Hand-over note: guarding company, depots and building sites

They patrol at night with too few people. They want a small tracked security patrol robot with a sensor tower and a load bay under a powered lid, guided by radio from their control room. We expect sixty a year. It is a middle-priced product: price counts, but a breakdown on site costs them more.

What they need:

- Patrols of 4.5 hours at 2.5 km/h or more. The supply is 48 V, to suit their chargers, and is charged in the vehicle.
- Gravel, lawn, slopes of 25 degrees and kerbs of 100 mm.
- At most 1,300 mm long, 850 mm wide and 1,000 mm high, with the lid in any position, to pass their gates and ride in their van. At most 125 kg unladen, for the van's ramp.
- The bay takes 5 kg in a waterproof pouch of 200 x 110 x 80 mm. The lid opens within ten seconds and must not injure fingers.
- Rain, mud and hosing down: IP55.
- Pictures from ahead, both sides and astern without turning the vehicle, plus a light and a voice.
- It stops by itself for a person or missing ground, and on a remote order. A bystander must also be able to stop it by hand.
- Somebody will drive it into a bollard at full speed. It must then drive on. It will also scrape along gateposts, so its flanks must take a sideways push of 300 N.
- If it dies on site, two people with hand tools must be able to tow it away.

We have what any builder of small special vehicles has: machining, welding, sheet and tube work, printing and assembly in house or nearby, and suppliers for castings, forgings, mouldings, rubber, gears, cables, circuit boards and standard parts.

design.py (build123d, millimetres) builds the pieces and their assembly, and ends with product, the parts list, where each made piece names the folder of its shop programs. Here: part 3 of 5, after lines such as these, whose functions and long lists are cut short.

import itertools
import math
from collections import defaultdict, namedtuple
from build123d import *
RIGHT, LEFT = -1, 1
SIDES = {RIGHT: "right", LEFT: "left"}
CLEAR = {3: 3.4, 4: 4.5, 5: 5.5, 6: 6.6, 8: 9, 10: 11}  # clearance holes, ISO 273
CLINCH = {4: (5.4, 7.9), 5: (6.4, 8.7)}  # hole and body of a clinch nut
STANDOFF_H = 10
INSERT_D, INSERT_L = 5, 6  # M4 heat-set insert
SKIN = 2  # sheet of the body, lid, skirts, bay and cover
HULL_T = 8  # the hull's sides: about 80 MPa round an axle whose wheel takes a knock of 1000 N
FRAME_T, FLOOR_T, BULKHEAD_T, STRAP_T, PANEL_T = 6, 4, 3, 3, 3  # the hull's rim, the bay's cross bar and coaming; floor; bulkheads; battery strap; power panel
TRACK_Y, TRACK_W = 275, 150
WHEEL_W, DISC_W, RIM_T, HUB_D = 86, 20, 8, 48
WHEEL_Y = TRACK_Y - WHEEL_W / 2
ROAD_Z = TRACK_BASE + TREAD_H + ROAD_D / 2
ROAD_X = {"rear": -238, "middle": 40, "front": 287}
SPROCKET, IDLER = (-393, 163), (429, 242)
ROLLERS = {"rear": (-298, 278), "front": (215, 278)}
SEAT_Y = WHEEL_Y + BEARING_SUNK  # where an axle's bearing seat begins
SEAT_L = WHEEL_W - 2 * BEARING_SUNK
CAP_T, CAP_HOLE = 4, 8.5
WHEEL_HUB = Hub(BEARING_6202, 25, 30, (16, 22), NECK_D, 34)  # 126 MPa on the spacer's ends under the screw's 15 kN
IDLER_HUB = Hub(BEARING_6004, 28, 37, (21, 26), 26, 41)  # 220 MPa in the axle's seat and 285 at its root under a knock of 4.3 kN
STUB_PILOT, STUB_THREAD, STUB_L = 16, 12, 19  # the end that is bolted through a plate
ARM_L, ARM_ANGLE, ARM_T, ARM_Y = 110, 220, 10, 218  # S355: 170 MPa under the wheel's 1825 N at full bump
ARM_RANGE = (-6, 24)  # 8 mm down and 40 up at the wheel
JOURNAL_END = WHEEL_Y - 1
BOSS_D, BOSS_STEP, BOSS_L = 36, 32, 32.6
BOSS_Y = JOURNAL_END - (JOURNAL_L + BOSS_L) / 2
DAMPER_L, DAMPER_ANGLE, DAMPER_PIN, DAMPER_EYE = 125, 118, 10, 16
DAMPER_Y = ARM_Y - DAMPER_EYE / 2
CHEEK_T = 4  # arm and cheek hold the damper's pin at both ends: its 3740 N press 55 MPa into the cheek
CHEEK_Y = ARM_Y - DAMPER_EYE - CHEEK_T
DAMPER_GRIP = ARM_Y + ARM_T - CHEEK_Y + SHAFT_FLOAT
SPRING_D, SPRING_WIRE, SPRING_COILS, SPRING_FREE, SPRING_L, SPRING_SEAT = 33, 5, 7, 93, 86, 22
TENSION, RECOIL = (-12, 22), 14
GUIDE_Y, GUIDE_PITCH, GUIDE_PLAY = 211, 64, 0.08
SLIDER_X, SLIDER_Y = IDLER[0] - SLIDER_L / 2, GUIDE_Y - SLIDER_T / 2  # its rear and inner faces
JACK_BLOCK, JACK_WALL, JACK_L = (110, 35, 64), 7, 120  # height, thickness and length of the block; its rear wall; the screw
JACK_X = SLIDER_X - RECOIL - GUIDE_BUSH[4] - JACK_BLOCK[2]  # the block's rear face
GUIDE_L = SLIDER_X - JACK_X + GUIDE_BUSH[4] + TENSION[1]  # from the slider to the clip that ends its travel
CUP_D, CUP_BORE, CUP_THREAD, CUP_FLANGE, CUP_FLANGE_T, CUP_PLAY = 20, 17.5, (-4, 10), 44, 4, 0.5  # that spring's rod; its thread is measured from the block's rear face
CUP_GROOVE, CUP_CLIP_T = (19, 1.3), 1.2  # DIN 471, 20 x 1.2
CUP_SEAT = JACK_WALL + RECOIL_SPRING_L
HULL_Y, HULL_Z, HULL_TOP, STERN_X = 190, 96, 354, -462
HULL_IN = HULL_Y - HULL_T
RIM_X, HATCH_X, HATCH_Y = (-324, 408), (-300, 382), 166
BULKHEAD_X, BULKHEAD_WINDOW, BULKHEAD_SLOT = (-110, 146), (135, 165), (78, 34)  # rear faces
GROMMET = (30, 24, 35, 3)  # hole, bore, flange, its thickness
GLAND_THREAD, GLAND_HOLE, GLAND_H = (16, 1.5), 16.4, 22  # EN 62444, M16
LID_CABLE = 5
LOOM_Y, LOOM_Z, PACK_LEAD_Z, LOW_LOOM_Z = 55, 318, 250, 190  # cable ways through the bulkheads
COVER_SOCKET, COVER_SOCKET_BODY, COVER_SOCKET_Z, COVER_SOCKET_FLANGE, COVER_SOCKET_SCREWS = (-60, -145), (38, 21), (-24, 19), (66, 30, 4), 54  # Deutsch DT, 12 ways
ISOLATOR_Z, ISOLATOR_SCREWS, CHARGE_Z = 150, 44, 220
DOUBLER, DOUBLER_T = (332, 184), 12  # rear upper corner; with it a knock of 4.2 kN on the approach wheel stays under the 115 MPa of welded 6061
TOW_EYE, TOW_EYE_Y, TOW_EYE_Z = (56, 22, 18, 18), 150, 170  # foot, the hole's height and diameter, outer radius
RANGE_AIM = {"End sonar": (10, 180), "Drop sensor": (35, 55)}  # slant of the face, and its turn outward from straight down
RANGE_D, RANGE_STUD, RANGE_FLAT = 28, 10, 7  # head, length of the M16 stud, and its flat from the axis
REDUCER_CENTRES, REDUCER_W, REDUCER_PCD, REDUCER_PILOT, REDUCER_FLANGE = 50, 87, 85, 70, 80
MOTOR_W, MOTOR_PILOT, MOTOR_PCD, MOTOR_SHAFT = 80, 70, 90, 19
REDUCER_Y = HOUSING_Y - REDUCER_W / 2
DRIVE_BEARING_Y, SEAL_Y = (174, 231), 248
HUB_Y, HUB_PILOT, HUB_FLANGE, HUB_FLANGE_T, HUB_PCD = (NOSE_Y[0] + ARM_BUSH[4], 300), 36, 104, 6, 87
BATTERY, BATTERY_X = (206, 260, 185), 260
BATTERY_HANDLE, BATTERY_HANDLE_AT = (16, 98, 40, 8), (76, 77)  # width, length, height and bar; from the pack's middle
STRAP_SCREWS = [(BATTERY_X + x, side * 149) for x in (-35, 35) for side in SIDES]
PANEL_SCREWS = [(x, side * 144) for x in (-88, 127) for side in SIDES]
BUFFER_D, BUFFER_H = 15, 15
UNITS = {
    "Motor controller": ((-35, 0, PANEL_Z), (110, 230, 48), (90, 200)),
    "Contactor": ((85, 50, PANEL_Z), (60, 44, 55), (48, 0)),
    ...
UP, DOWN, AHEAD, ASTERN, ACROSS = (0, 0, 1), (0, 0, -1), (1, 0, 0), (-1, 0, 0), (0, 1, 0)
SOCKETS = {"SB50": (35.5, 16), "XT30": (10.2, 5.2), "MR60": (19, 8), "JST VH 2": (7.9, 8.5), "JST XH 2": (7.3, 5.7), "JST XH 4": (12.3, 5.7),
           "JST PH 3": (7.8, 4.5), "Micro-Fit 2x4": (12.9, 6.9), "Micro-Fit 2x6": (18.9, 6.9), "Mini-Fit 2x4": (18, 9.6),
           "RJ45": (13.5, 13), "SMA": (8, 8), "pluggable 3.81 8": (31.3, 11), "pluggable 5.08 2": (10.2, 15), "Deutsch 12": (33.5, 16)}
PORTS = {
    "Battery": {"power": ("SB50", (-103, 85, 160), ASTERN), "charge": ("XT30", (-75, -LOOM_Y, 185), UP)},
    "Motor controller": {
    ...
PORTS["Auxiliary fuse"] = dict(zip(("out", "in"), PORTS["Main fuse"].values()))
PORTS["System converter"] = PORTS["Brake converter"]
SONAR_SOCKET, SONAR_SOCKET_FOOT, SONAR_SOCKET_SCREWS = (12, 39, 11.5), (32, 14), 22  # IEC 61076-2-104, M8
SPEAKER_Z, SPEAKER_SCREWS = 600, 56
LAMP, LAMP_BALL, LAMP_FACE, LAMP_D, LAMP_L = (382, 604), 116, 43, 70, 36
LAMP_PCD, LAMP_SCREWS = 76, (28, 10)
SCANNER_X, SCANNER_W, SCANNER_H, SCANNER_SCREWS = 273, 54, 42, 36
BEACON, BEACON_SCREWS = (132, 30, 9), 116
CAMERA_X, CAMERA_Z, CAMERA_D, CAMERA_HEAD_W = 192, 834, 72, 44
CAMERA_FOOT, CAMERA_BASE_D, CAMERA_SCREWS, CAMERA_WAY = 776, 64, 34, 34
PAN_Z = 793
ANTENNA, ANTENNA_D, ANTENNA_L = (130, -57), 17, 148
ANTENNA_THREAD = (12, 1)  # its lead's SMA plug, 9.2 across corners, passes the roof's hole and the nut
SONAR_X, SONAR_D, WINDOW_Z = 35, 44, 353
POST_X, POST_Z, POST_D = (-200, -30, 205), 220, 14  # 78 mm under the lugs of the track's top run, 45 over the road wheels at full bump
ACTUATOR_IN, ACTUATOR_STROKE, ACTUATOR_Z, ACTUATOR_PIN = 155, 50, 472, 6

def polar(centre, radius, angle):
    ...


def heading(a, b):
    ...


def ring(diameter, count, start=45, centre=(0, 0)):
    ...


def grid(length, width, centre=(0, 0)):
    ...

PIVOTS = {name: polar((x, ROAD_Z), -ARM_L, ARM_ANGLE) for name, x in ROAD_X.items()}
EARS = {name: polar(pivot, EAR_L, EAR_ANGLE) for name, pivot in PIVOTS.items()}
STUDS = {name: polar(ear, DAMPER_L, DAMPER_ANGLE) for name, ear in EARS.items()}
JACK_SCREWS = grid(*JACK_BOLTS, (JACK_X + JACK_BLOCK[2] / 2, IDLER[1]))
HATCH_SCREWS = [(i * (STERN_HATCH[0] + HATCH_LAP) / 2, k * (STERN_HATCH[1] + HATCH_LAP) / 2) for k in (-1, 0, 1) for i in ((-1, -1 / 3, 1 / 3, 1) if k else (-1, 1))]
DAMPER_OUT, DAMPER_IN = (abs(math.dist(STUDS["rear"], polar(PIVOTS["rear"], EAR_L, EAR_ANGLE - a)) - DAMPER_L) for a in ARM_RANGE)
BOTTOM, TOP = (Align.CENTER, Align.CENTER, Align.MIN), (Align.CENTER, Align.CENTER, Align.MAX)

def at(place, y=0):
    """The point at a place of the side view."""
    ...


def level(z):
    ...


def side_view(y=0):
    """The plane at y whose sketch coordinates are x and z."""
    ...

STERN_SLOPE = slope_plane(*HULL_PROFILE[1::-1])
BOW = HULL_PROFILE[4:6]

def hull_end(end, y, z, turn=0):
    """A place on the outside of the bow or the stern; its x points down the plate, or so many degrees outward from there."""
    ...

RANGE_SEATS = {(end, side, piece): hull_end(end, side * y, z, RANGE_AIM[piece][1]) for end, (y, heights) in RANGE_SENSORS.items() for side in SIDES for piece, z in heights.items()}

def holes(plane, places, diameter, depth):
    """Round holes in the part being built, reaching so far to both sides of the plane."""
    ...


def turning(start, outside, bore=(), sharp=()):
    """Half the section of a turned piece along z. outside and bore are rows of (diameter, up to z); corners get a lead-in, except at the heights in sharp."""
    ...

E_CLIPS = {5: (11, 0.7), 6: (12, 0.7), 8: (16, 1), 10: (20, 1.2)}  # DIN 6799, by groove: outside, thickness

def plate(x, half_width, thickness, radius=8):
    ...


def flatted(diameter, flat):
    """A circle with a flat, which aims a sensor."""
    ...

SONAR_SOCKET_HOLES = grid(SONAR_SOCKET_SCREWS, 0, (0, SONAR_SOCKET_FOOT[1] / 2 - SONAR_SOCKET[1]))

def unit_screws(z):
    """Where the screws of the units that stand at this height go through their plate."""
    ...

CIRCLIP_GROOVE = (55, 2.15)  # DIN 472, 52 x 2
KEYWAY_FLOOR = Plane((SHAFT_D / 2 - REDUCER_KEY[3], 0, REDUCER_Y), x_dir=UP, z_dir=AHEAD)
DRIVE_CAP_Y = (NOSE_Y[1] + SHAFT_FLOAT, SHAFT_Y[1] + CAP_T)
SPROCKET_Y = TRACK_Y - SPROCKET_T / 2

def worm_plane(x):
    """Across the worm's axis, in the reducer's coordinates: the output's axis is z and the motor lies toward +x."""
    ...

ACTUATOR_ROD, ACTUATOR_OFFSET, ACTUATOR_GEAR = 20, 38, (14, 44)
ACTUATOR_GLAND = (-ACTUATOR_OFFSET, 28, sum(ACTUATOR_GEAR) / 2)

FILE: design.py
def make_actuator_housing():
    low, high = ACTUATOR_GEAR
    end = ACTUATOR_IN - 17
    with BuildPart() as housing:
        with BuildSketch(level(low)):
            with Locations((-ACTUATOR_OFFSET / 2, 0)):
                SlotCenterToCenter(ACTUATOR_OFFSET, 44)
        extrude(amount=high - low)
        fillet(housing.edges().filter_by(Plane.XY), 2.5)
        with Locations((-ACTUATOR_OFFSET, 0, high)):
            Cylinder(17, 58, align=BOTTOM)  # motor
        fillet(housing.edges().group_by(Axis.Z)[-1], 3)
        Box(ACTUATOR_ROD, ACTUATOR_ROD, low, align=BOTTOM)
        Cylinder(ACTUATOR_ROD / 2, ACTUATOR_ROD, rotation=(90, 0, 0))
        with BuildSketch(side_view(ACTUATOR_GLAND[1])):
            with Locations(ACTUATOR_GLAND[::2]):
                Circle(5)
        extrude(amount=10)
        revolve(turning(high, [(33, end - 14), (36, end)], [(ACTUATOR_ROD + 0.3, end)], sharp=(high,)), Axis.Z)
        holes(side_view(), [(0, 0)], ACTUATOR_PIN + 0.4, ACTUATOR_ROD)
    return housing.part


def make_actuator_rod():
    with BuildPart() as rod:
        revolve(turning(ACTUATOR_GEAR[1], [(ACTUATOR_ROD, ACTUATOR_IN + ACTUATOR_ROD / 2)]), Axis.Z)
        holes(side_view(), [(0, ACTUATOR_IN)], ACTUATOR_PIN + 0.4, ACTUATOR_ROD)
    return rod.part


UNIT_THREAD = 8  # depth of the M4 holes in bought units
OUTLET_Y = 6  # camera and scanner: the supply lead lies to the left, the network lead to the right


def socket_mouth(kind, place, out, row=ACROSS):
    with BuildSketch(Plane(place, x_dir=row, z_dir=out)) as mouth:
        Rectangle(*(size + 0.6 for size in SOCKETS[kind]))
    extrude(mouth.sketch, amount=-2, mode=Mode.SUBTRACT)


def boxed(name, size=None, fins=()):
    """A unit in a box, with its fixing holes, sockets and studs. fins: the y of cooling grooves in its top."""
    size = size or UNITS[name][1]
    with BuildPart() as unit:
        Box(*size, align=BOTTOM)
        fillet(unit.edges().filter_by(Axis.Z), 4)
        chamfer(unit.edges().group_by(Axis.Z)[-1], 1.5)
        for y in fins:
            with Locations((0, y, size[2])):
                Box(size[0] - 40, 4, 10, mode=Mode.SUBTRACT)
        if name in UNITS:
            holes(Plane.XY, grid(*UNITS[name][2]), 4, UNIT_THREAD)
        for kind, place, out in PORTS[name].values():
            if kind in SOCKETS:
                socket_mouth(kind, place, out)
            else:
                with Locations(place):
                    Cylinder(2.5, 10, align=BOTTOM)
    return unit.part


def make_battery():
    width, length, height, bar = BATTERY_HANDLE
    with BuildPart() as pack:
        for side in SIDES:
            with BuildSketch(Plane.YZ.offset(-side * BATTERY_HANDLE_AT[0])):
                with Locations((side * BATTERY_HANDLE_AT[1], BATTERY[2])):
                    RectangleRounded(length, 2 * height, 2 * bar)
                    RectangleRounded(length - 2 * bar, 2 * (height - bar), bar, mode=Mode.SUBTRACT)
            extrude(amount=width / 2, both=True)
        add(boxed("Battery", BATTERY))
    return pack.part


def make_motor_controller():
    return boxed("Motor controller", fins=(-108, -100, -20, -12, -4, 4, 12, 20, 100, 108))


def make_contactor():
    return boxed("Contactor")


def make_fuse_holder():
    return boxed("Main fuse")


def make_pack_socket():
    return boxed("Pack socket")


def make_range_unit():
    return boxed("Range unit")


def make_converter():
    return boxed("Brake converter", fins=(-16, -8, 0, 8, 16))


def make_computer():
    return boxed("Computer", fins=range(-56, 57, 8))


def make_radio():
    return boxed("Radio", fins=range(-24, 25, 8))


def make_navigation_unit():
    return boxed("Navigation unit")


def make_safety_relay():
    return boxed("Safety relay")


def make_cover_socket():
    (length, width), (mouth, back), flange = COVER_SOCKET_BODY, COVER_SOCKET_Z, COVER_SOCKET_FLANGE
    with BuildPart() as socket:
        add(plate((-flange[0] / 2, flange[0] / 2), flange[1] / 2, flange[2], 5))
        with Locations((0, 0, mouth)):
            add(plate((-length / 2, length / 2), width / 2, back - mouth, 3))
        holes(Plane.XY, grid(COVER_SOCKET_SCREWS, 0), CLEAR[4], flange[2])
        socket_mouth("Deutsch 12", (0, 0, mouth), DOWN, AHEAD)
    return socket.part


def make_sonar_socket():
    """Its mouth lies at y = 0 and looks along y."""
    (width, length, height), (foot_length, foot_width) = SONAR_SOCKET, SONAR_SOCKET_FOOT
    with BuildPart() as socket:
        Box(width, length, height, align=(Align.CENTER, Align.MAX, Align.MIN))
        with Locations((0, foot_width / 2 - length)):
            add(plate((-foot_length / 2, foot_length / 2), foot_width / 2, UNIT_THREAD, 3))
        holes(Plane.XY, SONAR_SOCKET_HOLES, 4, UNIT_THREAD - 2)
        holes(side_view(), [(0, height / 2)], 8, 2)
    return socket.part


ISOLATOR_DEEP, ISOLATOR_STUDS = 36, 28


def make_isolator():
    with BuildPart() as switch:
        with BuildSketch(level(-FLOOR_T)):
            RectangleRounded(58, 46, 8)
        extrude(amount=FLOOR_T - ISOLATOR_DEEP)
        Cylinder(11, 12)
        with Locations(*[(x, y, -ISOLATOR_DEEP) for x, y in grid(ISOLATOR_STUDS, 0)]):
            Cylinder(2.5, 10, align=TOP)
        holes(level(-FLOOR_T), grid(ISOLATOR_SCREWS, 0), 5, 12)
        holes(Plane.XY, [(0, 0)], 12, 10)
        holes(level(-12), [(0, 0)], 24, 2)
    return switch.part


def make_isolator_spindle():
    with BuildPart() as spindle:
        revolve(turning(-13.95, [(23.8, -10.05), (11.9, 6.1)]), Axis.Z)
        Box(6, 6, 16, align=BOTTOM)
    return spindle.part


def make_isolator_knob():
    with BuildPart() as knob:
        revolve(turning(6.1, [(28, 11)]), Axis.Z)
        with BuildSketch(level(11)):
            SlotOverall(44, 9, rotation=90)
        extrude(amount=14)
        Box(5.95, 5.95, 16, align=BOTTOM, mode=Mode.SUBTRACT)  # tight on the spindle's square
    return knob.part


def make_charge_socket():
    with BuildPart() as socket:
        revolve(turning(-8.5, [(20, -2.5), (24, 0), (20, 13)], [(0, 1), (17, 13)]), Axis.Z)
        with Locations(*grid(11, 0)):
            Cylinder(1.25, 24)
    return socket.part


def hexagon(across_flats, height, bore=0):
    with BuildPart() as nut:
        with BuildSketch():
            RegularPolygon(across_flats / 2, 6, major_radius=False)
        extrude(amount=height)
        if bore:
            holes(Plane.XY, [(0, 0)], bore, height)
    return nut.part


def make_charge_socket_nut():
    return hexagon(23, 2, 20)


def make_charge_socket_cap():
    with BuildPart() as cap:
        revolve(turning(7, [(24, 15)], [(20, 13), (0, 15)], sharp=(13,)), Axis.Z)
    return cap.part


STOP_DEEP, STOP_TRAVEL = 47, 5


def make_stop_button_body():
    with BuildPart() as body:
        revolve(turning(-13, [(22, 0), (29.5, 11)], [(0, 10.2 - STOP_TRAVEL), (18.3, 11)]), Axis.Z)
    return body.part


def make_stop_button_head():
    with BuildPart() as head:
        with Locations((0, 0, 20)):
            Cylinder(20, 19, align=BOTTOM)
            fillet(head.edges().group_by(Axis.Z)[-1], 9.5)
            Cylinder(9, 9.8, align=TOP)
    return head.part


def make_stop_button_nut():
    with BuildPart() as nut:
        with Locations((0, 0, -SKIN)):
            Cylinder(14.5, 6, align=TOP)
        holes(Plane.XY, ring(29, 12), 2.9, 10)
        holes(Plane.XY, [(0, 0)], 22, 10)
    return nut.part


def make_stop_button_contacts():
    with BuildPart() as contacts:
        with Locations((0, 0, -13)):
            Box(29.5, 29.5, 6, align=TOP)
            with GridLocations(10, 0, 2, 1):
                Box(9.7, 38, STOP_DEEP - 13, align=TOP)
        holes(level(-STOP_DEEP), grid(10, 28), 6.5, 3)
    return contacts.part


RESET_DEEP, RESET_TRAVEL = 28, 2


def make_reset_button_body():
    with BuildPart() as body:
        revolve(turning(-RESET_DEEP, [(14, -12), (16, 0), (19, 2)], [(0, -1 - RESET_TRAVEL), (12.2, 2)]), Axis.Z)
    return body.part


def make_reset_button_head():
    with BuildPart() as head:
        revolve(turning(-1, [(12, 2)]), Axis.Z)
    return head.part


def make_reset_button_nut():
    return hexagon(19, 3, 16)


def make_camera_base():
    with BuildPart() as base:
        Cylinder(CAMERA_BASE_D / 2, PAN_Z - CAMERA_FOOT - 0.1, align=BOTTOM)
        holes(level(PAN_Z - CAMERA_FOOT), [(0, 0)], 30.1, 10.1)
        holes(Plane.XY, grid(CAMERA_SCREWS, CAMERA_SCREWS), 4, UNIT_THREAD)
    return base.part


def make_camera_yoke():
    radius, height = CAMERA_D / 2, CAMERA_Z - PAN_Z
    with BuildPart() as yoke:
        with BuildSketch(Plane.XZ):
            with BuildLine():
                Polyline((0, radius), (0, -height - 10), (15, -height - 10), (15, -height), (radius, -height), (radius, 0))
                CenterArc((0, 0), radius, 0, 90)
            make_face()
        revolve(axis=Axis.Z)
        Box(CAMERA_D, CAMERA_HEAD_W + 0.4, CAMERA_D + 1, mode=Mode.SUBTRACT)
        holes(side_view(), [(0, 0)], 12.1, radius)
        for side in SIDES:
            holes(side_view(side * radius), [(0, 0)], 28, 6)
    return yoke.part


def make_camera_head():
    with BuildPart() as head:
        Sphere(CAMERA_D / 2, rotation=(90, 0, 0))
        Box(CAMERA_D, CAMERA_HEAD_W, CAMERA_D, mode=Mode.INTERSECT)
        split(bisect_by=Plane.YZ.offset(28), keep=Keep.BOTTOM)
        Cylinder(6, CAMERA_D - 13, rotation=(90, 0, 0))
    return head.part


def make_camera_window():
    with BuildPart() as window:
        Sphere(CAMERA_D / 2, rotation=(90, 0, 180))
        Box(CAMERA_D, CAMERA_HEAD_W, CAMERA_D, mode=Mode.INTERSECT)
        split(bisect_by=Plane.YZ.offset(28))
        holes(Plane.YZ.offset(CAMERA_D / 2), [(0, 0)], 18, 3)  # lens
    return window.part


def make_camera_hub_cap():
    with BuildPart() as cap:
        Cylinder(14, 5, align=BOTTOM)
        fillet(cap.edges().group_by(Axis.Z)[-1], 1.5)
    return cap.part


def make_scanner():
    with BuildPart() as scanner:
        add(plate((-SCANNER_W / 2, SCANNER_W / 2), SCANNER_W / 2, 18))
        Cylinder(SCANNER_W / 2 - 1, SCANNER_H, align=BOTTOM)
        fillet(scanner.edges().group_by(Axis.Z)[-1], 3)
        holes(Plane.XY, grid(SCANNER_SCREWS, SCANNER_SCREWS), 4, UNIT_THREAD)
    return scanner.part


def make_beacon():
    length, width, height = BEACON
    with BuildPart() as beacon:
        add(plate((-length / 2 + 15, length / 2 - 15), width / 2, height, 5))
        fillet(beacon.edges().group_by(Axis.Z)[-1], 3)
        add(plate((-length / 2, length / 2), width / 2, 5, 5))
        holes(Plane.XY, grid(BEACON_SCREWS, 0), CLEAR[4], height)
    return beacon.part


def make_searchlight():
    with BuildPart() as lamp:
        revolve(turning(0, [(LAMP_D, LAMP_L + 3)], [(0, LAMP_L + 1), (LAMP_D - 8, LAMP_L + 3)]), Axis.Z)
        holes(Plane.XY, grid(*LAMP_SCREWS), 4, UNIT_THREAD)
    return lamp.part


def make_speaker():
    with BuildPart() as speaker:
        add(plate((-34, 34), 34, UNIT_THREAD + 1, 6))
        with Locations((0, 0, UNIT_THREAD + 1)):
            Cone(30, 18, 12, align=BOTTOM)
        Cylinder(18, 32, align=BOTTOM)
        Cone(27, 10, 10, align=BOTTOM, mode=Mode.SUBTRACT)
        holes(Plane.XY, grid(SPEAKER_SCREWS, SPEAKER_SCREWS), 4, UNIT_THREAD + 1)
    return speaker.part


def make_antenna():
    with BuildPart() as antenna:
        Cylinder(ANTENNA_D / 2, ANTENNA_L, align=BOTTOM)
        fillet(antenna.edges().group_by(Axis.Z)[-1], 4)
        revolve(turning(-9, [(ANTENNA_THREAD[0], 0), (ANTENNA_D + 3, 18)]), Axis.Z)
    return antenna.part


def make_antenna_nut():
    return hexagon(17, 4, ANTENNA_THREAD[0])

def make_sonar():
    with BuildPart() as sonar:
        revolve(turning(-6, [(16, 0), (SONAR_D, 6)]), Axis.Z)
        holes(level(6), [(0, 0)], SONAR_D - 14, 2)
        Cylinder(7, 6, align=BOTTOM)  # transducer
    return sonar.part


def make_sonar_nut():
    return hexagon(19, 3, 16)


def range_sensor(slant):
    """Its face leans toward x."""
    face = Plane((0, 0, 4 + RANGE_D / 2 * math.tan(math.radians(slant))), x_dir=ACROSS, z_dir=at(polar((0, 0), 1, 90 - slant)))
    with BuildPart() as sensor:
        Cylinder(RANGE_D / 2, RANGE_D, align=BOTTOM)
        split(bisect_by=face, keep=Keep.BOTTOM)
        holes(face, [(0, 0)], RANGE_D - 10, 1)  # window
        extrude(flatted(16, RANGE_FLAT), amount=-RANGE_STUD)
        socket_mouth("JST PH 3", (0, 0, -RANGE_STUD), DOWN)
    return sensor.part


def make_end_sonar():
    return range_sensor(RANGE_AIM["End sonar"][0])


def make_drop_sensor():
    return range_sensor(RANGE_AIM["Drop sensor"][0])


TIE_H = 6


def make_tie_mount():
    with BuildPart() as mount:
        Box(19, 19, 1.5, align=BOTTOM)
        Box(11, 7, TIE_H, align=BOTTOM)
        with Locations((0, 0, 3)):
            Box(6, 7, 3, mode=Mode.SUBTRACT)
    return mount.part


# ---------------------------------------------------------------- standard parts

HEADS = {"ISO4762": {6: (10, 5), 8: (13, 6)}, "ISO7380": {3: (5.7, 2), 4: (7.6, 2.5), 5: (9.5, 3), 6: (10.5, 4), 8: (14, 5)}}  # head, key
WASHERS = {"Large washer M6": (6.4, 18, 1.6), "Washer M12": (13, 24, 2.5), "Large washer M12": (13, 37, 3)}  # bore, outside, thickness


def make_screw(standard, d, length):
    head, key = HEADS[standard][d]
    height = d if standard == "ISO4762" else 0.55 * d
    with BuildPart() as screw:
        with BuildSketch(Plane.XZ):
            with BuildLine():
                rim, crown = ((head / 2, 0.9 * d), (head / 2 - 0.1 * d, d)) if standard == "ISO4762" else ((head / 2, 0.08 * d), (0.4 * d, height))
                Polyline(crown, (0, height), (0, -length), (0.4 * d, -length), (d / 2, 0.1 * d - length), (d / 2, 0), (head / 2, 0), rim)
                RadiusArc(crown, rim, head * 0.6)
            make_face()
        revolve(axis=Axis.Z)
        with BuildSketch(level(height)):
            RegularPolygon(key / 2, 6, major_radius=False)
        extrude(amount=-0.55 * height, mode=Mode.SUBTRACT)
    return screw.part


def make_jack_screw():
    with BuildPart() as screw:
        add(hexagon(18, 7.5))
        revolve(turning(-JACK_L, [(12, 0)], sharp=(0,)), Axis.Z)
    return screw.part


def make_jack_nut():
    return hexagon(18, 6, 12)


def make_lock_nut():
    with BuildPart() as nut:
        add(hexagon(18, 10.8))
        with Locations((0, 0, 10.8)):
            Cone(8.45, 7.2, 3.6, align=BOTTOM)
        holes(Plane.XY, [(0, 0)], STUB_THREAD, 15)
    return nut.part


def sleeve(bore, outside, length):
    with BuildPart() as tube:
        Cylinder(outside / 2, length, align=BOTTOM)
        holes(Plane.XY, [(0, 0)], bore, length)
    return tube.part


def make_inner_ring(bearing):
    return sleeve(bearing[0], bearing[3], bearing[2])


def make_outer_ring(bearing):
    return sleeve(bearing[3] + 0.1, bearing[1], bearing[2])


def make_bush(size):
    bore, outside, length, flange, thickness = size
    with BuildPart() as bush:
        Cylinder(outside / 2, length - thickness, align=TOP)
        chamfer(bush.edges().group_by(Axis.Z)[0], 0.3)
        Cylinder(flange / 2, thickness, align=BOTTOM)
        holes(Plane.XY, [(0, 0)], bore, length)
    return bush.part


def make_clinch_nut(d):
    with BuildPart() as nut:
        Cylinder(CLINCH[d][0] / 2, 0.9, align=TOP)
        Cylinder(CLINCH[d][1] / 2, 2, align=BOTTOM)
        holes(Plane.XY, [(0, 0)], d, 2)
    return nut.part


def make_insert():
    with BuildPart() as insert:
        Cylinder(INSERT_D / 2, INSERT_L, align=TOP)
        holes(Plane.XY, [(0, 0)], 4, INSERT_L)
    return insert.part


def make_e_clip(groove):
    with BuildPart() as clip:
        add(sleeve(groove, *E_CLIPS[groove]))
        Box(2 * groove, 0.8 * groove, 4, align=(Align.MIN, Align.CENTER, Align.CENTER), mode=Mode.SUBTRACT)
    return clip.part


def make_circlip():
    with BuildPart() as clip:
        with BuildSketch():
            Circle(CIRCLIP_GROOVE[0] / 2)
            with Locations((0, -1)):
                Circle(23.7, mode=Mode.SUBTRACT)
            with Locations((-6, -23), (6, -23)):
                Circle(3)
                Circle(1.25, mode=Mode.SUBTRACT)
            Rectangle(7.6, 30, align=(Align.CENTER, Align.MAX), mode=Mode.SUBTRACT)
        extrude(amount=2)
    return clip.part


def make_cup_circlip():
    radius = CUP_GROOVE[0] / 2
    with BuildPart() as clip:
        with BuildSketch():
            with Locations((0, -0.6)):
                Circle(radius + 2.1)
            with Locations(*grid(6, 0, (0, radius + 2))):
                Circle(2.2)
                Circle(1, mode=Mode.SUBTRACT)
            Circle(radius, mode=Mode.SUBTRACT)
            Rectangle(2.4, 2 * radius, align=(Align.CENTER, Align.MIN), mode=Mode.SUBTRACT)
        extrude(amount=CUP_CLIP_T)
    return clip.part


def make_shaft_seal():
    with BuildPart() as seal:
        with BuildSketch(Plane.XZ):
            Polygon((12.5, 0.3), (14, 0), (19.5, 0), (20, 0.7), (20, 6.3), (19.5, 7), (18, 7), (18, 2), (15, 2), (15, 6.6), (14, 6.6), (12.5, 5), (14, 1.5), (12.5, 0.7), align=None)
        revolve(axis=Axis.Z)
    return seal.part


def make_key(key):
    with BuildPart() as part:
        with BuildSketch():
            SlotOverall(key[2], key[0])
        extrude(amount=key[1])
        chamfer(part.edges().filter_by(Plane.XY), 0.3)
    return part.part


def make_grommet():
    hole, bore, flange, thickness = GROMMET
    with BuildPart() as grommet:
        with Locations((0, 0, thickness / 2), (0, 0, -BULKHEAD_T - thickness / 2)):
            Cylinder(flange / 2, thickness)
        fillet(grommet.edges(), 0.4 * thickness)
        Cylinder(hole / 2, BULKHEAD_T, align=TOP)
        holes(Plane.XY, [(0, 0)], bore, BULKHEAD_T + thickness)
    return grommet.part


def make_gland():
    with BuildPart() as gland:
        Cylinder(9.5, GLAND_H, align=BOTTOM)
        fillet(gland.edges().group_by(Axis.Z)[-1], 4)
        with Locations((0, 0, 0), (0, 0, 8)):
            add(hexagon(20, 6))
        Cylinder(GLAND_THREAD[0] / 2, 8, align=TOP)
        holes(Plane.XY, [(0, 0)], 10.8, 12)
        holes(Plane.XY, [(0, 0)], LID_CABLE, GLAND_H)  # its seal, drawn shut on the cable's jacket
    return gland.part


def make_gland_nut():
    return hexagon(22, 5, GLAND_THREAD[0])


def make_buffer_plate():
    with BuildPart() as end:
        Cylinder(BUFFER_D / 2 - 0.3, 1.5, align=BOTTOM)
        Cylinder(3.1, 6, align=BOTTOM)
        holes(Plane.XY, [(0, 0)], 4, 5)
    return end.part


def make_buffer_rubber():
    with BuildPart() as rubber:
        with Locations((0, 0, BUFFER_H / 2)):
            Cylinder(BUFFER_D / 2, BUFFER_H - 3)
        for z in (0, BUFFER_H):
            holes(level(z), [(0, 0)], 6.2, 6)
    return rubber.part


# ---------------------------------------------------------------- list of pieces

S235, C45 = "mild steel S235", "steel C45"
SHEET_ALU, BAR_ALU, STAINLESS, EPDM = "aluminium 5052-H32", "aluminium 6061-T6", "stainless steel 303", "rubber EPDM"
WHITE, BLACK, ZINC = "white paint", "black paint", "zinc steel"
MADE = [
    (BAR_ALU, BLACK, "Hull side, Hull rim, Bow doubler, Tow eye"),
    (SHEET_ALU, BLACK, "Hull floor, Bulkhead"),
    ("structural steel S355", BLACK, "Swing arm"),
    (S235, BLACK, "Arm cheek, Arm boss, Cross shaft, Lid crank, Lid lever, Lid link"),
    (S235, ZINC, "Thrust collar"),
    (C45, "black zinc steel", "Idler slider, Drive cap"),
    (BAR_ALU, "black anodised aluminium", "Jack block"),
    (C45, ZINC, "Roller axle, Wheel axle, Actuator pin"),
    ("alloy steel 42CrMo4", ZINC, "Idler axle"),  # quenched and tempered as sold
    ("stainless steel 420", "stainless steel", "Pivot pin, Front pivot pin, Damper stud, Damper pin, Guide rod, Drive shaft"),  # hardened, ground and passivated: bushes and seals run on them in the wet
    (STAINLESS, "stainless steel", "Link pin, Drive sleeve, Recoil cup"),
    (SHEET_ALU, WHITE, "Right body side, Left body side, Deck, Tower hood, Tower soffit, Tower door, Front panel, Right skirt, Left skirt, Bay tray, Service cover, Bay fence, Lid shell"),
    (SHEET_ALU, BLACK, "Hull cover, Stern hatch, Scanner liner, Right lid rail, Left lid rail, Right lid arm, Left lid arm"),
    (SHEET_ALU, "aluminium", "Power panel, Fuse shelf, Electronics tray, Battery strap, Apron shim"),
    (BAR_ALU, "aluminium", "Road wheel, Idler, Small wheel, Axle cap, Idler cap, Wheel spacer, Idler spacer, Sprocket hub, Drive housing"),
    (BAR_ALU, "aluminium", "Skirt post, Actuator clevis, Cross bar, Drain spout, Service coaming"),
    (BAR_ALU, "grey paint", "Sprocket disc"),
    ("acetal (POM)", "black plastic", "Sprocket, Inner drum"),
    ("PA12", BLACK, "Lid nose, Lid tail, Camera plinth"),
    ("PA12", WHITE, "Lamp housing, Camera cowl, Prow rib"),
    (EPDM, "black rubber", "Battery pad"),
    ("foam", "black rubber", "Hull gasket, Bay seal, Service seal, Stern seal, Door seal, Side seal, End seal, Strap pad"),  # closed-cell EPDM
    ("spring steel", BLACK, "Suspension spring, Idler spring"),
    ("FR4", "green", "Interface board"),
]
PIECES = {name: {"folder": name.lower().replace(" ", "_"), "material": material, "finish": finish} for material, finish, names in MADE for name in names.split(", ")}
COARSE = {4: 0.7, 5: 0.8, 6: 1, 8: 1.25, 10: 1.5, 12: 1.75}


def thread(d, start, end, male=False, pitch=None):
    return {"male": male, "d": d, "pitch": pitch or COARSE[d], "from": list(start), "to": list(end)}


def base_threads(places, depth=UNIT_THREAD):
    return [thread(4, (*p, 0), (*p, depth)) for p in places]


def axial_thread(size, start, end, male):
    return [thread(size[0], (0, 0, start), (0, 0, end), male, size[1])]


def buy(title, *parts):
    """The parts of a unit as sold: name, material, finish, grams and, if it has any, threads."""
    for name, material, finish, grams, *threads in parts:
        PIECES[name] = {"bought": title, "material": material, "finish": finish, "grams": grams, **({"threads": threads[0]} if threads else {})}


# Units with an IP number come with the gasket for their seat, which is not drawn
buy("endless rubber track belt 150 x 55 x 41, corded", ("Track", "rubber", "black rubber", 5600))
buy("worm gearbox reducer size 50, 30:1, hollow shaft 25",
    ("Reducer housing", "aluminium", "aluminium", 2000,
     [thread(8, (*p, side * REDUCER_W / 2), (*p, side * (REDUCER_W / 2 - 15))) for p in ring(REDUCER_PCD, 4) for side in SIDES]
     + [thread(6, *(worm_plane(REDUCER_FLANGE - x).from_local_coords(p) for x in (0, 12))) for p in ring(MOTOR_PCD, 4)]),
    ("Reducer wheel", "bronze", "bronze", 1100), ("Reducer worm", "steel", "bright steel", 400))
buy("brushless servo motor 48 V 500 W 3000 rpm 1.6 N m, 80 flange, with 24 V 2 N m spring brake and 17-bit absolute BiSS encoder",
    ("Motor stator", "aluminium", BLACK, 1500), ("Motor rotor", "steel", "bright steel", 750), ("Motor brake", "steel", "dark grey paint", 600), ("Motor encoder", "aluminium", "black plastic", 150))
buy("oil damper for a coil-over spring, 131 eye to eye, stroke 30, with bump and rebound stops, bushed 10 mm eyes",
    ("Damper tube", "aluminium", BLACK, 75), ("Damper rod", "steel", "chrome", 55), ("Spring retainer", "aluminium", BLACK, 8), ("Bump stop", "rubber", "black rubber", 4),
    ("Rebound stop", "rubber", "black rubber", 0.4))
buy("screw actuator with limit switches, overload clutch and a side cable outlet, 12 V 12 W, 60 N, 6 mm/s, stroke 50, IP66",
    ("Actuator housing", "aluminium and zinc", BLACK, 673), ("Actuator rod", "stainless steel", "chrome", 217))
buy("lithium iron phosphate battery pack 48 V 30 Ah with self-resetting BMS protection, back-up fuse, thermistor, a fused charging port and two handles", ("Battery", "lithium cells", "blue plastic", 13000))
buy("two-channel servo motor controller 48 V, 2 x 15 A, 30 A peak, with precharge, BiSS inputs and CAN; logic, gate drivers and brake outputs on 24 V", ("Motor controller", "aluminium", BLACK, 1200))
buy("DC contactor 80 V 50 A with mirror contact, coil 12 V 4 W", ("Contactor", "pa6", "black plastic", 190))
buy("two-channel safety relay 12 V 2 W, force-guided contacts 6 A, cross-fault detection, monitored manual reset", ("Safety relay", "pa6", "yellow plastic", 180))
buy("MIDI fuse 58 V 40 A in its holder", ("Main fuse", "pa6", "red plastic", 50))  # both holders come with a snap-on cover over their studs, which is not drawn
buy("blade fuse 58 V 7.5 A in a holder with studs", ("Auxiliary fuse", "pa6", "red plastic", 50))
buy("SB50 socket 50 A in a surface-mount shell, with 10 mm2 leads", ("Pack socket", "PC", "blue plastic", 50))
buy("range sensor unit 24 V 2 W for eight sensors, with CAN; supply and bus loop through it", ("Range unit", "pa6", "black plastic", 60))
buy("DC-DC converter 48 V to 24 V 3 A, potted", ("Brake converter", "aluminium", "aluminium", 150))
buy("DC-DC converter 48 V to 12 V 10 A, potted", ("System converter", "aluminium", "aluminium", 190))
buy("fanless computer 12 V 20 W with three Ethernet ports, CAN and audio amplifier", ("Computer", "aluminium", "dark grey paint", 700))
buy("radio link unit 12 V 6 W, Ethernet", ("Radio", "aluminium", BLACK, 220))
buy("inertial navigation sensor 5 V", ("Navigation unit", "aluminium", "orange paint", 60))
for unit_name, (_, _, unit_pitch) in UNITS.items():
    PIECES[unit_name]["threads"] = base_threads(grid(*unit_pitch))
buy("battery isolator switch 48 V 100 A, IP67, with push-on knob",
    ("Isolator", "pa6", "black plastic", 130, [thread(5, (*p, -FLOOR_T), (*p, -FLOOR_T - 12)) for p in grid(ISOLATOR_SCREWS, 0)]),
    ("Isolator spindle", "brass", "brass", 30), ("Isolator knob", "pa6", "red plastic", 12))
buy("charging socket, circular, M20 panel thread, 2 pins, 60 V 10 A, IP65, with screw cap",
    ("Charge socket", "zinc alloy", "nickel", 19, axial_thread((20, 1), 0, 13, True)), ("Charge socket nut", "brass", "nickel", 2.4, axial_thread((20, 1), 0, 2, False)),
    ("Charge socket cap", "zinc alloy", "nickel", 9, axial_thread((20, 1), 7, 13, False)))
buy("emergency stop button 22 mm, 40 mm head, twist release, 2 NC, IP66",
    ("Stop button body", "pa6", "yellow plastic", 14, axial_thread((22, 1.5), -13, -0.5, True)), ("Stop button head", "pa6", "red plastic", 14),
    ("Stop button nut", "pa6", "grey plastic", 4, axial_thread((22, 1.5), -SKIN - 6, -SKIN, False)), ("Stop button contacts", "pa6", "grey plastic", 28))
buy("push button 16 mm, flush, 1 NO, with leads, IP67",
    ("Reset button body", "pa6", "black plastic", 6, axial_thread((16, 1), -12, -0.5, True)), ("Reset button head", "pa6", "blue plastic", 0.4),
    ("Reset button nut", "pa6", "black plastic", 0.4, axial_thread((16, 1), 0, 3, False)))
buy("flange receptacle Deutsch DT, 12 ways, 13 A, with wire seals, IP67", ("Cover socket", "pa6", "grey plastic", 35))
buy("sensor socket M8, 4 pins, surface mount, with leads, IP67", ("Sonar socket", "pa6", "black plastic", 10, base_threads(SONAR_SOCKET_HOLES, UNIT_THREAD - 2)))
buy("pan-tilt network camera 12 V 8 W, IP66, with its geared servo motors, slip ring and leads",
    ("Camera base", "aluminium", WHITE, 130, base_threads(grid(CAMERA_SCREWS, CAMERA_SCREWS))), ("Camera yoke", "ASA", WHITE, 110), ("Camera head", "ASA", WHITE, 130),
    ("Camera window", "PC", "black plastic", 8), ("Camera hub cap", "ASA", "black plastic", 3))
buy("lidar scanner 12 V 2 W, 25 m, Ethernet, with leads, IP65", ("Scanner", "PC", "black plastic", 130, base_threads(grid(SCANNER_SCREWS, SCANNER_SCREWS))))
buy("LED strobe beacon 12 V 3 W, blue, surface mount, with lead, IP67", ("Beacon", "PC", "#2f7fe0 plastic", 45))
buy("LED searchlight 12 V 6 W, 70 mm, with lead, IP67", ("Searchlight", "aluminium", "dark grey paint", 180, base_threads(grid(*LAMP_SCREWS))))
buy("waterproof loudspeaker 4 ohm 5 W, 68 mm frame, IP66", ("Speaker", "steel", "black plastic", 120, base_threads(grid(SPEAKER_SCREWS, SPEAKER_SCREWS), UNIT_THREAD + 1)))
buy("glass-fibre antenna 2.4 GHz with an M12 stud, lead and SMA plug, IP67",
    ("Antenna", "glass-fibre", WHITE, 50, axial_thread(ANTENNA_THREAD, -9, 0, True)), ("Antenna nut", "brass", "nickel", 5, axial_thread(ANTENNA_THREAD, 0, 4, False)))
buy("ultrasonic range sensor 5 V, flat, M16, with cable and M8 plug, IP67",  # its signals are 3.3 V
    ("Sonar", "ABS", "black plastic", 18, axial_thread((16, 1), -6, 0, True)), ("Sonar nut", "pa6", "black plastic", 1, axial_thread((16, 1), 0, 3, False)))
buy("ultrasonic range sensor 5 V, 0.15 to 2.5 m, beam 120 x 30 degrees, face slanted 10 degrees, M16, IP67",
    ("End sonar", "ABS", "black plastic", 14, axial_thread((16, 1), -RANGE_STUD, 0, True)))
buy("infrared time-of-flight range sensor 5 V, 1 m in sunlight, face slanted 35 degrees, M16, IP67",
    ("Drop sensor", "PC", "black plastic", 14, axial_thread((16, 1), -RANGE_STUD, 0, True)))
buy("plastic panel nut M16 x 1", ("Sensor nut", "pa6", "black plastic", 0.4, axial_thread((16, 1), 0, 3, False)))
buy("anti-vibration bobbin 15 x 15, rubber, M4 tapped at both ends", ("Buffer plate", ZINC, ZINC, 2.3, base_threads([(0, 0)], 5)), ("Buffer rubber", "rubber", "black rubber", 2.4))
# Solid plastic bushes run dry in mud and grit, and have no backing to rust
buy("flanged plain bush 20 x 23 x 11.5, flange 30, plastic", ("Arm bush", "filled pa6 with solid lubricant", "dark grey plastic", 2.3))
buy("flanged plain bush 14 x 16 x 12, flange 22, plastic", ("Guide bush", "filled pa6 with solid lubricant", "dark grey plastic", 1.1))
buy("flanged plain bush 8 x 10 x 5.5, flange 15, plastic", ("Lid bush", "filled pa6 with solid lubricant", "dark grey plastic", 0.4))
buy("rotary shaft seal 25 x 40 x 7, type AS, nbr", ("Shaft seal", "rubber", "black rubber", 12))
buy("bore circlip DIN 472 52 x 2, groove 55 x 2.15", ("Circlip", "spring steel", "blackened spring steel", 9))
buy("die spring ISO 10243, medium load, hole 40, rod 20, free length 64, 140 N/mm", ("Recoil spring", "spring steel", "blue paint", 200))
buy("shaft circlip DIN 471 20 x 1.2, groove 19 x 1.3, stainless", ("Cup circlip", "stainless spring steel 301", "stainless steel", 1.3))
buy("parallel key DIN6885 A 8 x 7 x 40, steel C45", ("Reducer key", C45, "bright steel", 17))
buy("rubber grommet for a 30 mm hole, 30 x 24, 3 mm panel", ("Grommet", "rubber", "black rubber", 4))
buy("nylon cable gland M16 x 1.5, IP68, tightened on its cable, with locknut",
    ("Gland", "pa6", "black plastic", 8, axial_thread(GLAND_THREAD, -8, 0, True)), ("Gland nut", "pa6", "black plastic", 1.5, axial_thread(GLAND_THREAD, 0, 5, False)))
buy("large washer ISO 7093, 6.4 x 18 x 1.6", ("Large washer M6", "steel", ZINC, 2.8))
buy("large washer ISO 7093, 13 x 37 x 3", ("Large washer M12", "steel", ZINC, 22))
for screw_head, screw_d, screw_l, screw_grams in (("button", 4, 6, 1.1), ("button", 4, 10, 1.4), ("button", 4, 12, 1.6), ("button", 4, 16, 2), ("button", 5, 12, 2.8),
                                                  ("button", 6, 16, 4.9), ("button", 6, 20, 5.8), ("button", 8, 25, 13), ("cap", 8, 40, 22)):
    buy(f"self-sealing {screw_head} head screw M{screw_d} x {screw_l}, with a captive seal under its head",  # the seal is not drawn
        (f"Sealing screw M{screw_d}x{screw_l}", "steel", ZINC, screw_grams, axial_thread((screw_d, COARSE[screw_d]), 0, -screw_l, True)))
buy("spacer ring 5.3 x 10 x 2", ("Stop ring", "aluminium", "aluminium", 0.3))
buy("EPDM elbow hose 12 x 16, 90 degrees, legs cut to 48 and 57", ("Drain hose", "rubber", "black rubber", 10))
buy("EPDM hose 12 x 16, 147 long", ("Front drain hose", "rubber", "black rubber", 16))
buy("one-ear hose clamp 16 x 7, stainless", ("Hose clip", "stainless steel", "stainless steel", 2.5))
buy("polyurethane sealant", ("Corner sealant", "rubber", "white plastic", 5))
buy("self-adhesive cable tie mount 19 x 19", ("Tie mount", "pa6", "black plastic", 1))
buy("self-adhesive aluminium plate 100 x 50 x 1, printed with the steps for towing", ("Tow plate", "aluminium", "yellow paint", 13))
PIECES["Grommet"]["flexible"] = PIECES["Circlip"]["flexible"] = PIECES["Cup circlip"]["flexible"] = True
# Bearings are sealed on both sides (2RS). Screws go in with thread locker, which also seals the threads that open into hull or body.
PIECES |= {name: {"bought": size} for name, size in {
    "Wheel inner ring": "BEARING 6202", "Wheel outer ring": "BEARING 6202", "Drive inner ring": "BEARING 6205", "Drive outer ring": "BEARING 6205",
    "Idler inner ring": "BEARING 6004", "Idler outer ring": "BEARING 6004",
    "Lock nut": "ISO7040 M12", "Washer M12": "ISO7089 M12", "Jack screw": f"ISO4017 M12x{JACK_L}", "Jack nut": "ISO4035 M12",
    "Clinch nut M4": "CLINCH M4", "Clinch nut M5": "CLINCH M5", "Standoff M3": f"STANDOFF M3x{STANDOFF_H}", "Standoff M5": f"STANDOFF M5x{STANDOFF_H}", "Insert": f"INSERT M4x{INSERT_L}",
    **{f"E-clip {groove}": f"DIN6799 {groove}" for groove in E_CLIPS},
    **{f"Button screw {size}": f"ISO7380 {size}" for size in "M3x6 M4x6 M4x8 M4x10 M4x40 M5x10 M5x12 M6x12 M8x16".split()},
    **{f"Cap screw {size}": f"ISO4762 {size}" for size in "M6x20 M6x70".split()}}.items()}
for screw_name in [name for name in PIECES if " screw M" in name or "E-clip" in name]:
    PIECES[screw_name]["finish"] = ZINC
PIECES["Button screw M8x16"]["finish"] = "black zinc steel"
PIECES["Button screw M6x12"]["finish"] = PIECES["Button screw M4x8"]["finish"] = WHITE


# ---------------------------------------------------------------- places, joints and order of assembly

PLACES, BODIES = defaultdict(list), defaultdict(list, hull=[])
JOINS, JOINTS, LOOPS, COUPLES, FOLLOWERS, SPRINGS, STOPS, BENDS, DRIVES, TIES = [], [], [], [], [], [], [], [], [], {}


# Clinch nuts and standoffs are clinched into their sheet, and inserts are melted in; both are listed as press fits
def copy(piece, place=Location(), body="hull", **joins):
    """Lists one more copy of a piece and gives its name. joins: the kind of join, and the copy or copies that it is joined to."""
    PLACES[piece].append(place)
    name = f"{piece}-{len(PLACES[piece])}"
    BODIES[body].append(name)
    JOINS.extend([name, other, kind] for kind, others in joins.items() for other in ([others] if isinstance(others, str) else others))
    return name


def put(names, way=None, travel=40):
    step = {"put": [names] if isinstance(names, str) else list(names)}
    return step | {"from": list(way), "travel": travel} if way is not None else step


def reached(step, *moves):
    """A step inside a hollow, with the further moves that lead out of it."""
    return {"put": step["put"], "path": [list(Vector(step["from"]) * step["travel"]), *map(list, moves)]}


def through_hatch(step, x):
    """A step inside the hull, at x."""
    shift = min(max(x, HATCH_X[0] + 30), HATCH_X[1] - 60) - x
    return reached(step, *[(shift, 0, 0)] * bool(shift), (0, 0, HULL_TOP - HULL_Z))


def group(name, steps, way, travel):
    """Steps that are done aside, and the step that brings the result in."""
    return [{"group": name, "steps": steps}, put("@" + name, way, travel)]


def facing(point, way, x_dir=None):
    """The place at a point whose z looks that way."""
    return Location(Plane(point, x_dir=x_dir, z_dir=way))


def spots(plane, places, flip=False):
    return [facing(plane.from_local_coords(p), -plane.z_dir if flip else plane.z_dir) for p in places]


def flank(place, y, side, inward=False):
    """On one side of the robot, y from the middle, with z pointing outward."""
    return facing(at(place, side * y), (0, -side if inward else side, 0), AHEAD)


def upright(place, y, side, thickness, angle=0):
    """For a flat piece drawn in side view, whose inner face lies y from the middle."""
    return Location(side_view(y + thickness if side == LEFT else -y)) * Location((*place, 0), angle)


def strut(start, end, y):
    """At one eye of a strut, with z toward the other and y along its pins."""
    way = (at(end) - at(start)).normalized()
    return facing(at(start, y), way, Vector(ACROSS).cross(way))


def axis_of(place):
    return Plane(place).z_dir


def fit(piece, places, body="hull", travel=20, **joins):
    """One step that brings copies in along their own z."""
    return put([copy(piece, place, body, **joins) for place in places], axis_of(places[0]), travel)


def screws(size, places, body="hull", kind="Button"):
    return fit(f"{kind} screw {size}", places, body, int(size.partition("x")[2]) + 2)


def hinge(name, on, point, axis=ACROSS, **more):
    JOINTS.append({"name": name, "type": "hinge", "on": on, "moves": name, "at": list(point), "axis": list(axis), **more})
    return name


def slide(name, on, point, axis, travel, **more):
    JOINTS.append({"name": name, "type": "slide", "on": on, "moves": name, "at": list(point), "axis": list(axis), "range": list(travel), **more})
    return name


def lock_nut(washer, place, body="hull"):
    return [fit(washer, [place], body, 25), fit("Lock nut", [place * Pos(0, 0, WASHERS[washer][2])], body, 25)]


def e_clip(groove, place, body):
    return put(copy(f"E-clip {groove}", place, body), -Plane(place).x_dir, 10)


def gasket(piece, plane, places, seat):
    """A self-adhesive foam gasket, with a stop ring for each of its screws. The rings are bonded too, so that none drops in when the cover comes off."""
    return [fit(piece, [Location(plane)], glue=seat), fit("Stop ring", spots(plane, places), glue=seat)]


def sealed_screws(size, places):
    return screws(size, places, kind="Sealing")


def screws_from_inside(size, side, places):
    """Sealed screws through the hull's side."""
    return through_hatch(sealed_screws(size, [flank(p, HULL_IN, side, True) for p in places]) | {"travel": 50}, max(x for x, _ in places))


def cable_gland(place, z):
    return [fit("Gland", [Pos(*place, z)]), fit("Gland nut", [facing((*place, z - SKIN), DOWN)])]


def tie_mounts(host, normal, **mounts):
    """Sticks tie mounts on a face: for each its point and the way its cables run."""
    for name, (point, along) in mounts.items():
        TIES[name] = (copy("Tie mount", facing(point, normal, along), glue=host), Vector(point), Vector(normal), along)
    return put([TIES[name][0] for name in mounts], normal, 10)


def build_hull():
    floor = copy("Hull floor")
    sides = [copy("Hull side", upright((0, 0), HULL_IN, side, HULL_T), weld=floor) for side in SIDES]
    bulkheads = [copy("Bulkhead", Location(Plane.YZ.offset(x)), weld=[floor, *sides]) for x in BULKHEAD_X]
    doublers = [copy("Bow doubler", upright((0, 0), HULL_IN - DOUBLER_T, side, DOUBLER_T), weld=[wall, floor]) for wall, side in zip(sides, SIDES)]  # on a mandrel through both holes
    rim = copy("Hull rim", Pos(0, 0, HULL_TOP), weld=[floor, *sides])
    eyes = [put([copy("Tow eye", upright((x, TOW_EYE_Z), TOW_EYE_Y, side, HULL_T, angle), weld=floor) for side in SIDES], way, 60)
            for x, angle, way in ((STERN_X, 180, ASTERN), (hull_end("bow", 0, TOW_EYE_Z).origin.X, heading(*BOW) - 90, AHEAD))]
    ways = [(BULKHEAD_X[k] + BULKHEAD_T, y, z) for k, y, z in ((0, -LOOM_Y, LOOM_Z), (0, LOOM_Y, LOOM_Z), (1, -LOOM_Y, LOOM_Z), (0, 0, LOW_LOOM_Z), (0, 0, PACK_LEAD_Z))]
    return [put(floor), put(bulkheads, UP, 280), *(put(name, (0, side, 0)) for name, side in zip(sides, SIDES)), put(doublers, UP, 280), put(rim, UP), *eyes,
            fit("Standoff M5", spots(level(HULL_Z), PANEL_SCREWS + STRAP_SCREWS), press=floor),
            through_hatch(fit("Clinch nut M4", spots(STERN_SLOPE.offset(-FLOOR_T), HATCH_SCREWS, flip=True), press=floor), STERN_X),
            fit("Grommet", [facing(p, AHEAD) for p in ways]),
            through_hatch(tie_mounts(bulkheads[1], ASTERN, charge=((BULKHEAD_X[1], -15, 220), DOWN)), BULKHEAD_X[1]),
            reached(tie_mounts(sides[0], ACROSS, riser=((60, -HULL_IN, 240), UP)), (0, 30, 0), (0, 0, 200)),
            reached(tie_mounts(sides[1], (0, -1, 0), front_wall=((295, HULL_IN, 185), ASTERN), wall=((205, HULL_IN, 185), ASTERN)), (0, -30, 0), (0, 0, 200))]


def mount_wheel(piece, name, centre, side, carrier, turn=0):
    """Presses a wheel's bearings in, and caps it on its axle. The track turns it."""
    out, place = (0, side, 0), lambda y: flank(centre, y, side)
    hinge(name, carrier, at(centre, side * TRACK_Y))
    rim = copy(piece, place(WHEEL_Y) * Rot(0, 0, -side * turn), name)
    kind, cap, hub = ("Idler", "Idler cap", IDLER_HUB) if piece == "Idler" else ("Wheel", "Axle cap", WHEEL_HUB)
    bearing = lambda y: [copy(f"{kind} outer ring", place(y), name, press=rim), copy(f"{kind} inner ring", place(y), carrier)]
    width, number = hub.bearing[2], list(SIDES).index(side) + 1
    COUPLES.append({"follows": name, "drive": f"{SIDES[side]} sprocket", "between": [rim, f"Sprocket-{number}"], "belt": f"Track-{number}"})
    steps = [put(rim), put(bearing(SEAT_Y), (0, -side, 0)), put(copy(f"{kind} spacer", place(SEAT_Y + width), carrier), out, WHEEL_W), put(bearing(SEAT_Y + SEAT_L - width), out)]
    return [*group(name, steps, out, 100), fit(cap, [place(SEAT_Y + SEAT_L)], carrier), screws("M8x16", [place(SEAT_Y + SEAT_L + CAP_T)], carrier)]


def bedded(piece, place, side):
    """A piece that is bolted through the hull's side."""
    return copy(piece, place, glue=f"Hull side-{list(SIDES).index(side) + 1}")  # flange sealant, which seals and carries nothing


def mount_pins(side):
    pins = [("Front pivot pin" if name == "front" else "Pivot pin", p) for name, p in PIVOTS.items()]
    pins += [("Damper stud", p) for p in STUDS.values()] + [("Roller axle", p) for p in ROLLERS.values()]
    posts = [(x, POST_Z) for x in POST_X]
    return [put([bedded(piece, flank(p, 0, side), side) for piece, p in pins], (0, side, 0)),
            *(through_hatch(step, p[0]) for _, p in pins for step in lock_nut("Large washer M12", flank(p, HULL_IN - DOUBLER_T * (p == PIVOTS["front"]), side, True))),
            fit("Skirt post", [flank(p, HULL_Y, side) for p in posts]), screws_from_inside("M6x20", side, posts)]


def mount_drive_shaft(side):
    name, inward, place = hinge(f"{SIDES[side]} sprocket", "hull", at(SPROCKET, side * TRACK_Y)), (0, -side, 0), lambda y: flank(SPROCKET, y, side)
    housing, shaft = bedded("Drive housing", place(0), side), copy("Drive shaft", place(0), name)
    inner, outer = ([copy("Drive inner ring", place(y), name, press=shaft), copy("Drive outer ring", place(y))] for y in DRIVE_BEARING_Y)  # clearance C3
    key = copy("Reducer key", place(0) * Location(KEYWAY_FLOOR), name)
    steps = [put(housing), put(copy("Shaft seal", flank(SPROCKET, SEAL_Y + 7, side, True), press=housing), inward, 100),
             *group(f"{SIDES[side]} shaft", [put(shaft), put(inner, inward, 120), put(outer, (0, side, 0), 100)], inward, 160),
             put(copy("Circlip", place(DRIVE_BEARING_Y[0] - 2)), inward, 110), put(key, AHEAD, 10)]
    return [{"group": f"{SIDES[side]} bearing unit", "steps": steps}, {"put": [f"@{SIDES[side]} bearing unit"], "path": [[0, -side * 138, 0], [160, 0, 0], [0, -side * 20, 0], [0, 0, 280]]}]


def mount_drive(side):
    name, number = f"{SIDES[side]} sprocket", list(SIDES).index(side) + 1
    place = Location(side_view(side * REDUCER_Y)) * Pos(*SPROCKET)
    rotor = hinge(f"{SIDES[side]} motor rotor", "hull", at(SPROCKET, side * REDUCER_Y) + Vector(0, 0, REDUCER_CENTRES), AHEAD)
    reducer = [copy("Reducer housing", place), copy("Reducer worm", place, rotor), copy("Reducer wheel", place, name)]
    motor = [copy("Motor stator", place), copy("Motor rotor", place, rotor), copy("Motor brake", place), copy("Motor encoder", place)]
    COUPLES.append({"follows": rotor, "drive": name, "ratio": 30, "between": reducer[1:], "unit": True})
    DRIVES.append({"joint": name, "by": motor[:2], "rated": 33, "peak": 60, "speed": 600, "brake": True})  # 1.6 N m x 30 x 0.7, of which a slope of 30 degrees takes 29; 0.92 m/s
    return [{"put": reducer, "path": [[0, -side * 92, 0], [165, 0, 0], [0, 0, 280]]},
            sealed_screws("M8x40", [flank(p, HULL_Y, side) for p in ring(REDUCER_PCD, 4, centre=SPROCKET)]),
            {"put": motor, "path": [[46, 0, 0], [0, -side * 20, 0], [0, 0, 220]]},
            reached(fit("Cap screw M6x20", [place * p for p in spots(worm_plane(REDUCER_FLANGE + 8), ring(MOTOR_PCD, 4))], travel=175), (0, 0, 200))]


def mount_sprocket(side):
    name, out, inward, place = f"{SIDES[side]} sprocket", (0, side, 0), (0, -side, 0), lambda y: flank(SPROCKET, y, side)
    bolts = ring(HUB_PCD, 4, centre=SPROCKET)
    hub = copy("Sprocket hub", place(0), name)
    steps = [put(hub), fit("Arm bush", [flank(SPROCKET, HUB_Y[0], side, True)], name, press=hub), fit("Arm bush", [place(HUB_Y[1])], name, press=hub),
             put(copy("Sprocket disc", place(0), name), out), put(copy("Sprocket", place(SPROCKET_Y), name), inward),
             put(copy("Inner drum", place(0), name), inward), put([copy("Drive sleeve", flank(p, 0, side), name) for p in bolts], inward, 55),
             fit("Large washer M6", [flank(p, WHEEL_Y, side, True) for p in bolts], name), screws("M6x70", [flank(p, WHEEL_Y - 1.6, side, True) for p in bolts], name, "Cap")]
    return [*group(name, steps, out, 100), fit("Drive cap", [place(0)], name), screws("M8x16", [place(DRIVE_CAP_Y[1])], name)]


def mount_station(side, station, turn):
    """A swing arm with its damper and road wheel."""
    label, out, inward = f"{SIDES[side]} {station}", (0, side, 0), (0, -side, 0)
    pivot, ear, top, axle, y = PIVOTS[station], EARS[station], STUDS[station], (ROAD_X[station], ROAD_Z), side * DAMPER_Y
    foot = strut(ear, top, y)
    arm = hinge(f"{label} arm", "hull", at(pivot, y), range=list(ARM_RANGE))
    damper = hinge(f"{label} damper", "hull", at(top, y))
    rod = slide(f"{label} damper rod", damper, at(ear, y), axis_of(foot), (-DAMPER_OUT, DAMPER_IN))
    boss = copy("Arm boss", flank(pivot, BOSS_Y, side), arm)
    blade = copy("Swing arm", upright(pivot, ARM_Y, side, ARM_T), arm, weld=boss)  # MAG fillet weld
    cheek = copy("Arm cheek", upright(pivot, CHEEK_Y, side, CHEEK_T), arm, weld=boss)  # TIG, from outside; the pin's holes are then reamed in line
    shock = [copy("Damper tube", strut(top, ear, y), damper), copy("Damper rod", foot, rod)]
    spring = copy("Suspension spring", foot * Pos(0, 0, SPRING_SEAT))
    cushions = [copy(piece, foot, rod) for piece in ("Rebound stop", "Bump stop")]
    BENDS.extend([cushion, shock[0]] for cushion in cushions)
    LOOPS.append({"between": [rod, arm], "at": list(at(ear, y)), "axis": list(ACROSS)})
    SPRINGS.append({"copy": spring, "from": [rod, list((foot * Pos(0, 0, SPRING_SEAT)).position)], "to": [damper, list((foot * Pos(0, 0, SPRING_SEAT + SPRING_L)).position)]})
    STOPS.extend({"joint": arm, "at": angle, "between": [shock[0], other]} for angle, other in zip(ARM_RANGE, (cushions[0], shock[1])))
    pin = flank(ear, ARM_Y + ARM_T, side, True)
    steps = [put(boss), put(blade, out), put(cheek, inward),
             fit("Arm bush", [flank(pivot, BOSS_Y, side, True)], arm, press=boss), fit("Arm bush", [flank(pivot, BOSS_Y + BOSS_L, side)], arm, press=boss),
             put(copy("Wheel axle", flank(axle, 0, side), arm), out), *lock_nut("Washer M12", flank(axle, ARM_Y, side, True), arm),
             *group(damper, [put([*shock, *cushions]), put(spring, -axis_of(foot), DAMPER_L), put(copy("Spring retainer", foot, rod), -Plane(foot).x_dir, 25)], axis_of(foot), 40),
             put(copy("Damper pin", pin, arm), out), e_clip(8, pin * Pos(0, 0, DAMPER_GRIP), arm)]
    steps = [*group(arm, steps, out, 130), e_clip(8, flank(top, ARM_Y, side), "hull")]
    if station == "front":
        steps += [fit("Thrust collar", [flank(pivot, JOURNAL_END, side)], travel=90)]
    else:
        steps += [put(copy("Axle cap", flank(pivot, JOURNAL_END + CAP_T, side, True)), out), screws("M8x16", [flank(pivot, JOURNAL_END + CAP_T, side)])]
    return steps + mount_wheel("Road wheel", f"{label} road wheel", axle, side, arm, turn)

def mount_tensioner(side):
    name, jack, out = f"{SIDES[side]} tensioner", f"{SIDES[side]} jack screw", (0, side, 0)
    on_axis = lambda x, way=AHEAD, z=0: facing((x, side * GUIDE_Y, IDLER[1] + z), way, (0, 0, -side))
    on_rods = lambda x, way: [on_axis(x, way, k * GUIDE_PITCH / 2) for k in (-1, 1)]
    point = lambda x: list(on_axis(x).position)
    recoil = slide(f"{SIDES[side]} recoil", "hull", point(JACK_X), AHEAD, (-RECOIL, 0))
    block, cup, slider = copy("Jack block", on_axis(JACK_X)), copy("Recoil cup", on_axis(JACK_X), recoil), copy("Idler slider", flank(IDLER, SLIDER_Y, side), name)
    light, stiff = copy("Idler spring", on_axis(JACK_X + CUP_THREAD[1])), copy("Recoil spring", on_axis(JACK_X + JACK_WALL))
    screw, nut = copy("Jack screw", on_axis(SLIDER_X - JACK_L, ASTERN), jack), copy("Jack nut", on_axis(JACK_X + CUP_THREAD[0], ASTERN), recoil)
    slide(name, "hull", point(SLIDER_X), AHEAD, (-RECOIL, TENSION[1]), holds_by="load")  # the track holds it against its spring
    JOINTS.append({"name": jack, "type": "screw", "on": recoil, "moves": jack, "at": point(SLIDER_X), "axis": list(AHEAD), "pitch": COARSE[12], "range": [360 * x / COARSE[12] for x in TENSION]})
    FOLLOWERS.append({"joint": name, "between": [slider, screw], "pushed": True})  # at ride height the track holds the slider on the screw; slack lets it run ahead
    SPRINGS.extend([{"copy": light, "from": [recoil, point(JACK_X + CUP_THREAD[1])], "to": [name, point(SLIDER_X)]},
                    {"copy": stiff, "from": ["hull", point(JACK_X + JACK_WALL)], "to": [recoil, point(JACK_X + CUP_SEAT)]}])
    carriage = [put(slider), put(copy("Idler axle", flank(IDLER, 0, side), name, press=slider), out), fit("Guide rod", on_rods(SLIDER_X, ASTERN), name, 40, press=slider)]
    steps = [put(block), fit("Guide bush", on_rods(JACK_X, ASTERN), press=block), fit("Guide bush", on_rods(JACK_X + JACK_BLOCK[2], AHEAD), press=block),
             put(stiff, AHEAD, 70), put(cup, AHEAD, 80), fit("Cup circlip", [on_axis(JACK_X, ASTERN) * Rot(0, 0, 180)], recoil), put(light, AHEAD, 70),
             *group(f"{SIDES[side]} slider", carriage, AHEAD, 110), *(e_clip(10, place * Rot(0, 0, 90), name) for place in on_rods(SLIDER_X - GUIDE_L, ASTERN)),
             *group(jack, [put(screw), put(nut, AHEAD, JACK_L)], ASTERN, JACK_L)]
    return [*group(name, steps, out, 40), screws_from_inside("M8x25", side, JACK_SCREWS)]


def build_running_gear(side):
    steps = mount_tensioner(side) + mount_sprocket(side)
    for station, turn in zip(ROAD_X, (26, 20, 32)):
        steps += mount_station(side, station, turn)
    steps += mount_wheel("Small wheel", f"{SIDES[side]} approach wheel", PIVOTS["front"], side, "hull")
    steps += mount_wheel("Idler", f"{SIDES[side]} idler", IDLER, side, f"{SIDES[side]} tensioner", 32)
    for station, centre in ROLLERS.items():
        steps += mount_wheel("Small wheel", f"{SIDES[side]} {station} return roller", centre, side, "hull")
    # The track is endless, and its lugs need 34 mm of slack. With the hull jacked up, the idler pushed back and the return rollers and front road wheel off
    # (one screw each) it has 64 mm, and no suspension spring is pressed; those wheels are then levered in over the lugs. Here they are listed first
    return steps + [{"put": [copy("Track", Location(side_view(side * TRACK_Y)))], "in_place": "wound"}]


def mount_units(z, thickness):
    return [put([copy(name, Pos(*place)) for name, (place, _, _) in UNITS.items() if place[2] == z], UP),
            screws(f"M4x{2 * math.ceil(thickness / 2) + 6}", spots(level(z - thickness), unit_screws(z), flip=True))]


def mount_range_sensors(end):
    seats = [(piece, seat) for (where, _, piece), seat in RANGE_SEATS.items() if where == end]
    out, x = seats[0][1].z_dir, seats[0][1].origin.X
    mounts = {"bow_right": (-30, 206), "bow_left": (135, 206)} if end == "bow" else {"transom": (0, 190)}
    inside = [fit("Sensor nut", [facing(seat.offset(-FLOOR_T).origin, -out) for _, seat in seats], travel=10),
              tie_mounts("Hull floor-1", -out, **{name: (hull_end(end, *p).offset(-FLOOR_T).origin, ACROSS) for name, p in mounts.items()})]
    return [put([copy(piece, Location(seat)) for piece, seat in seats], out, 20), *(through_hatch(step, x) for step in inside)]
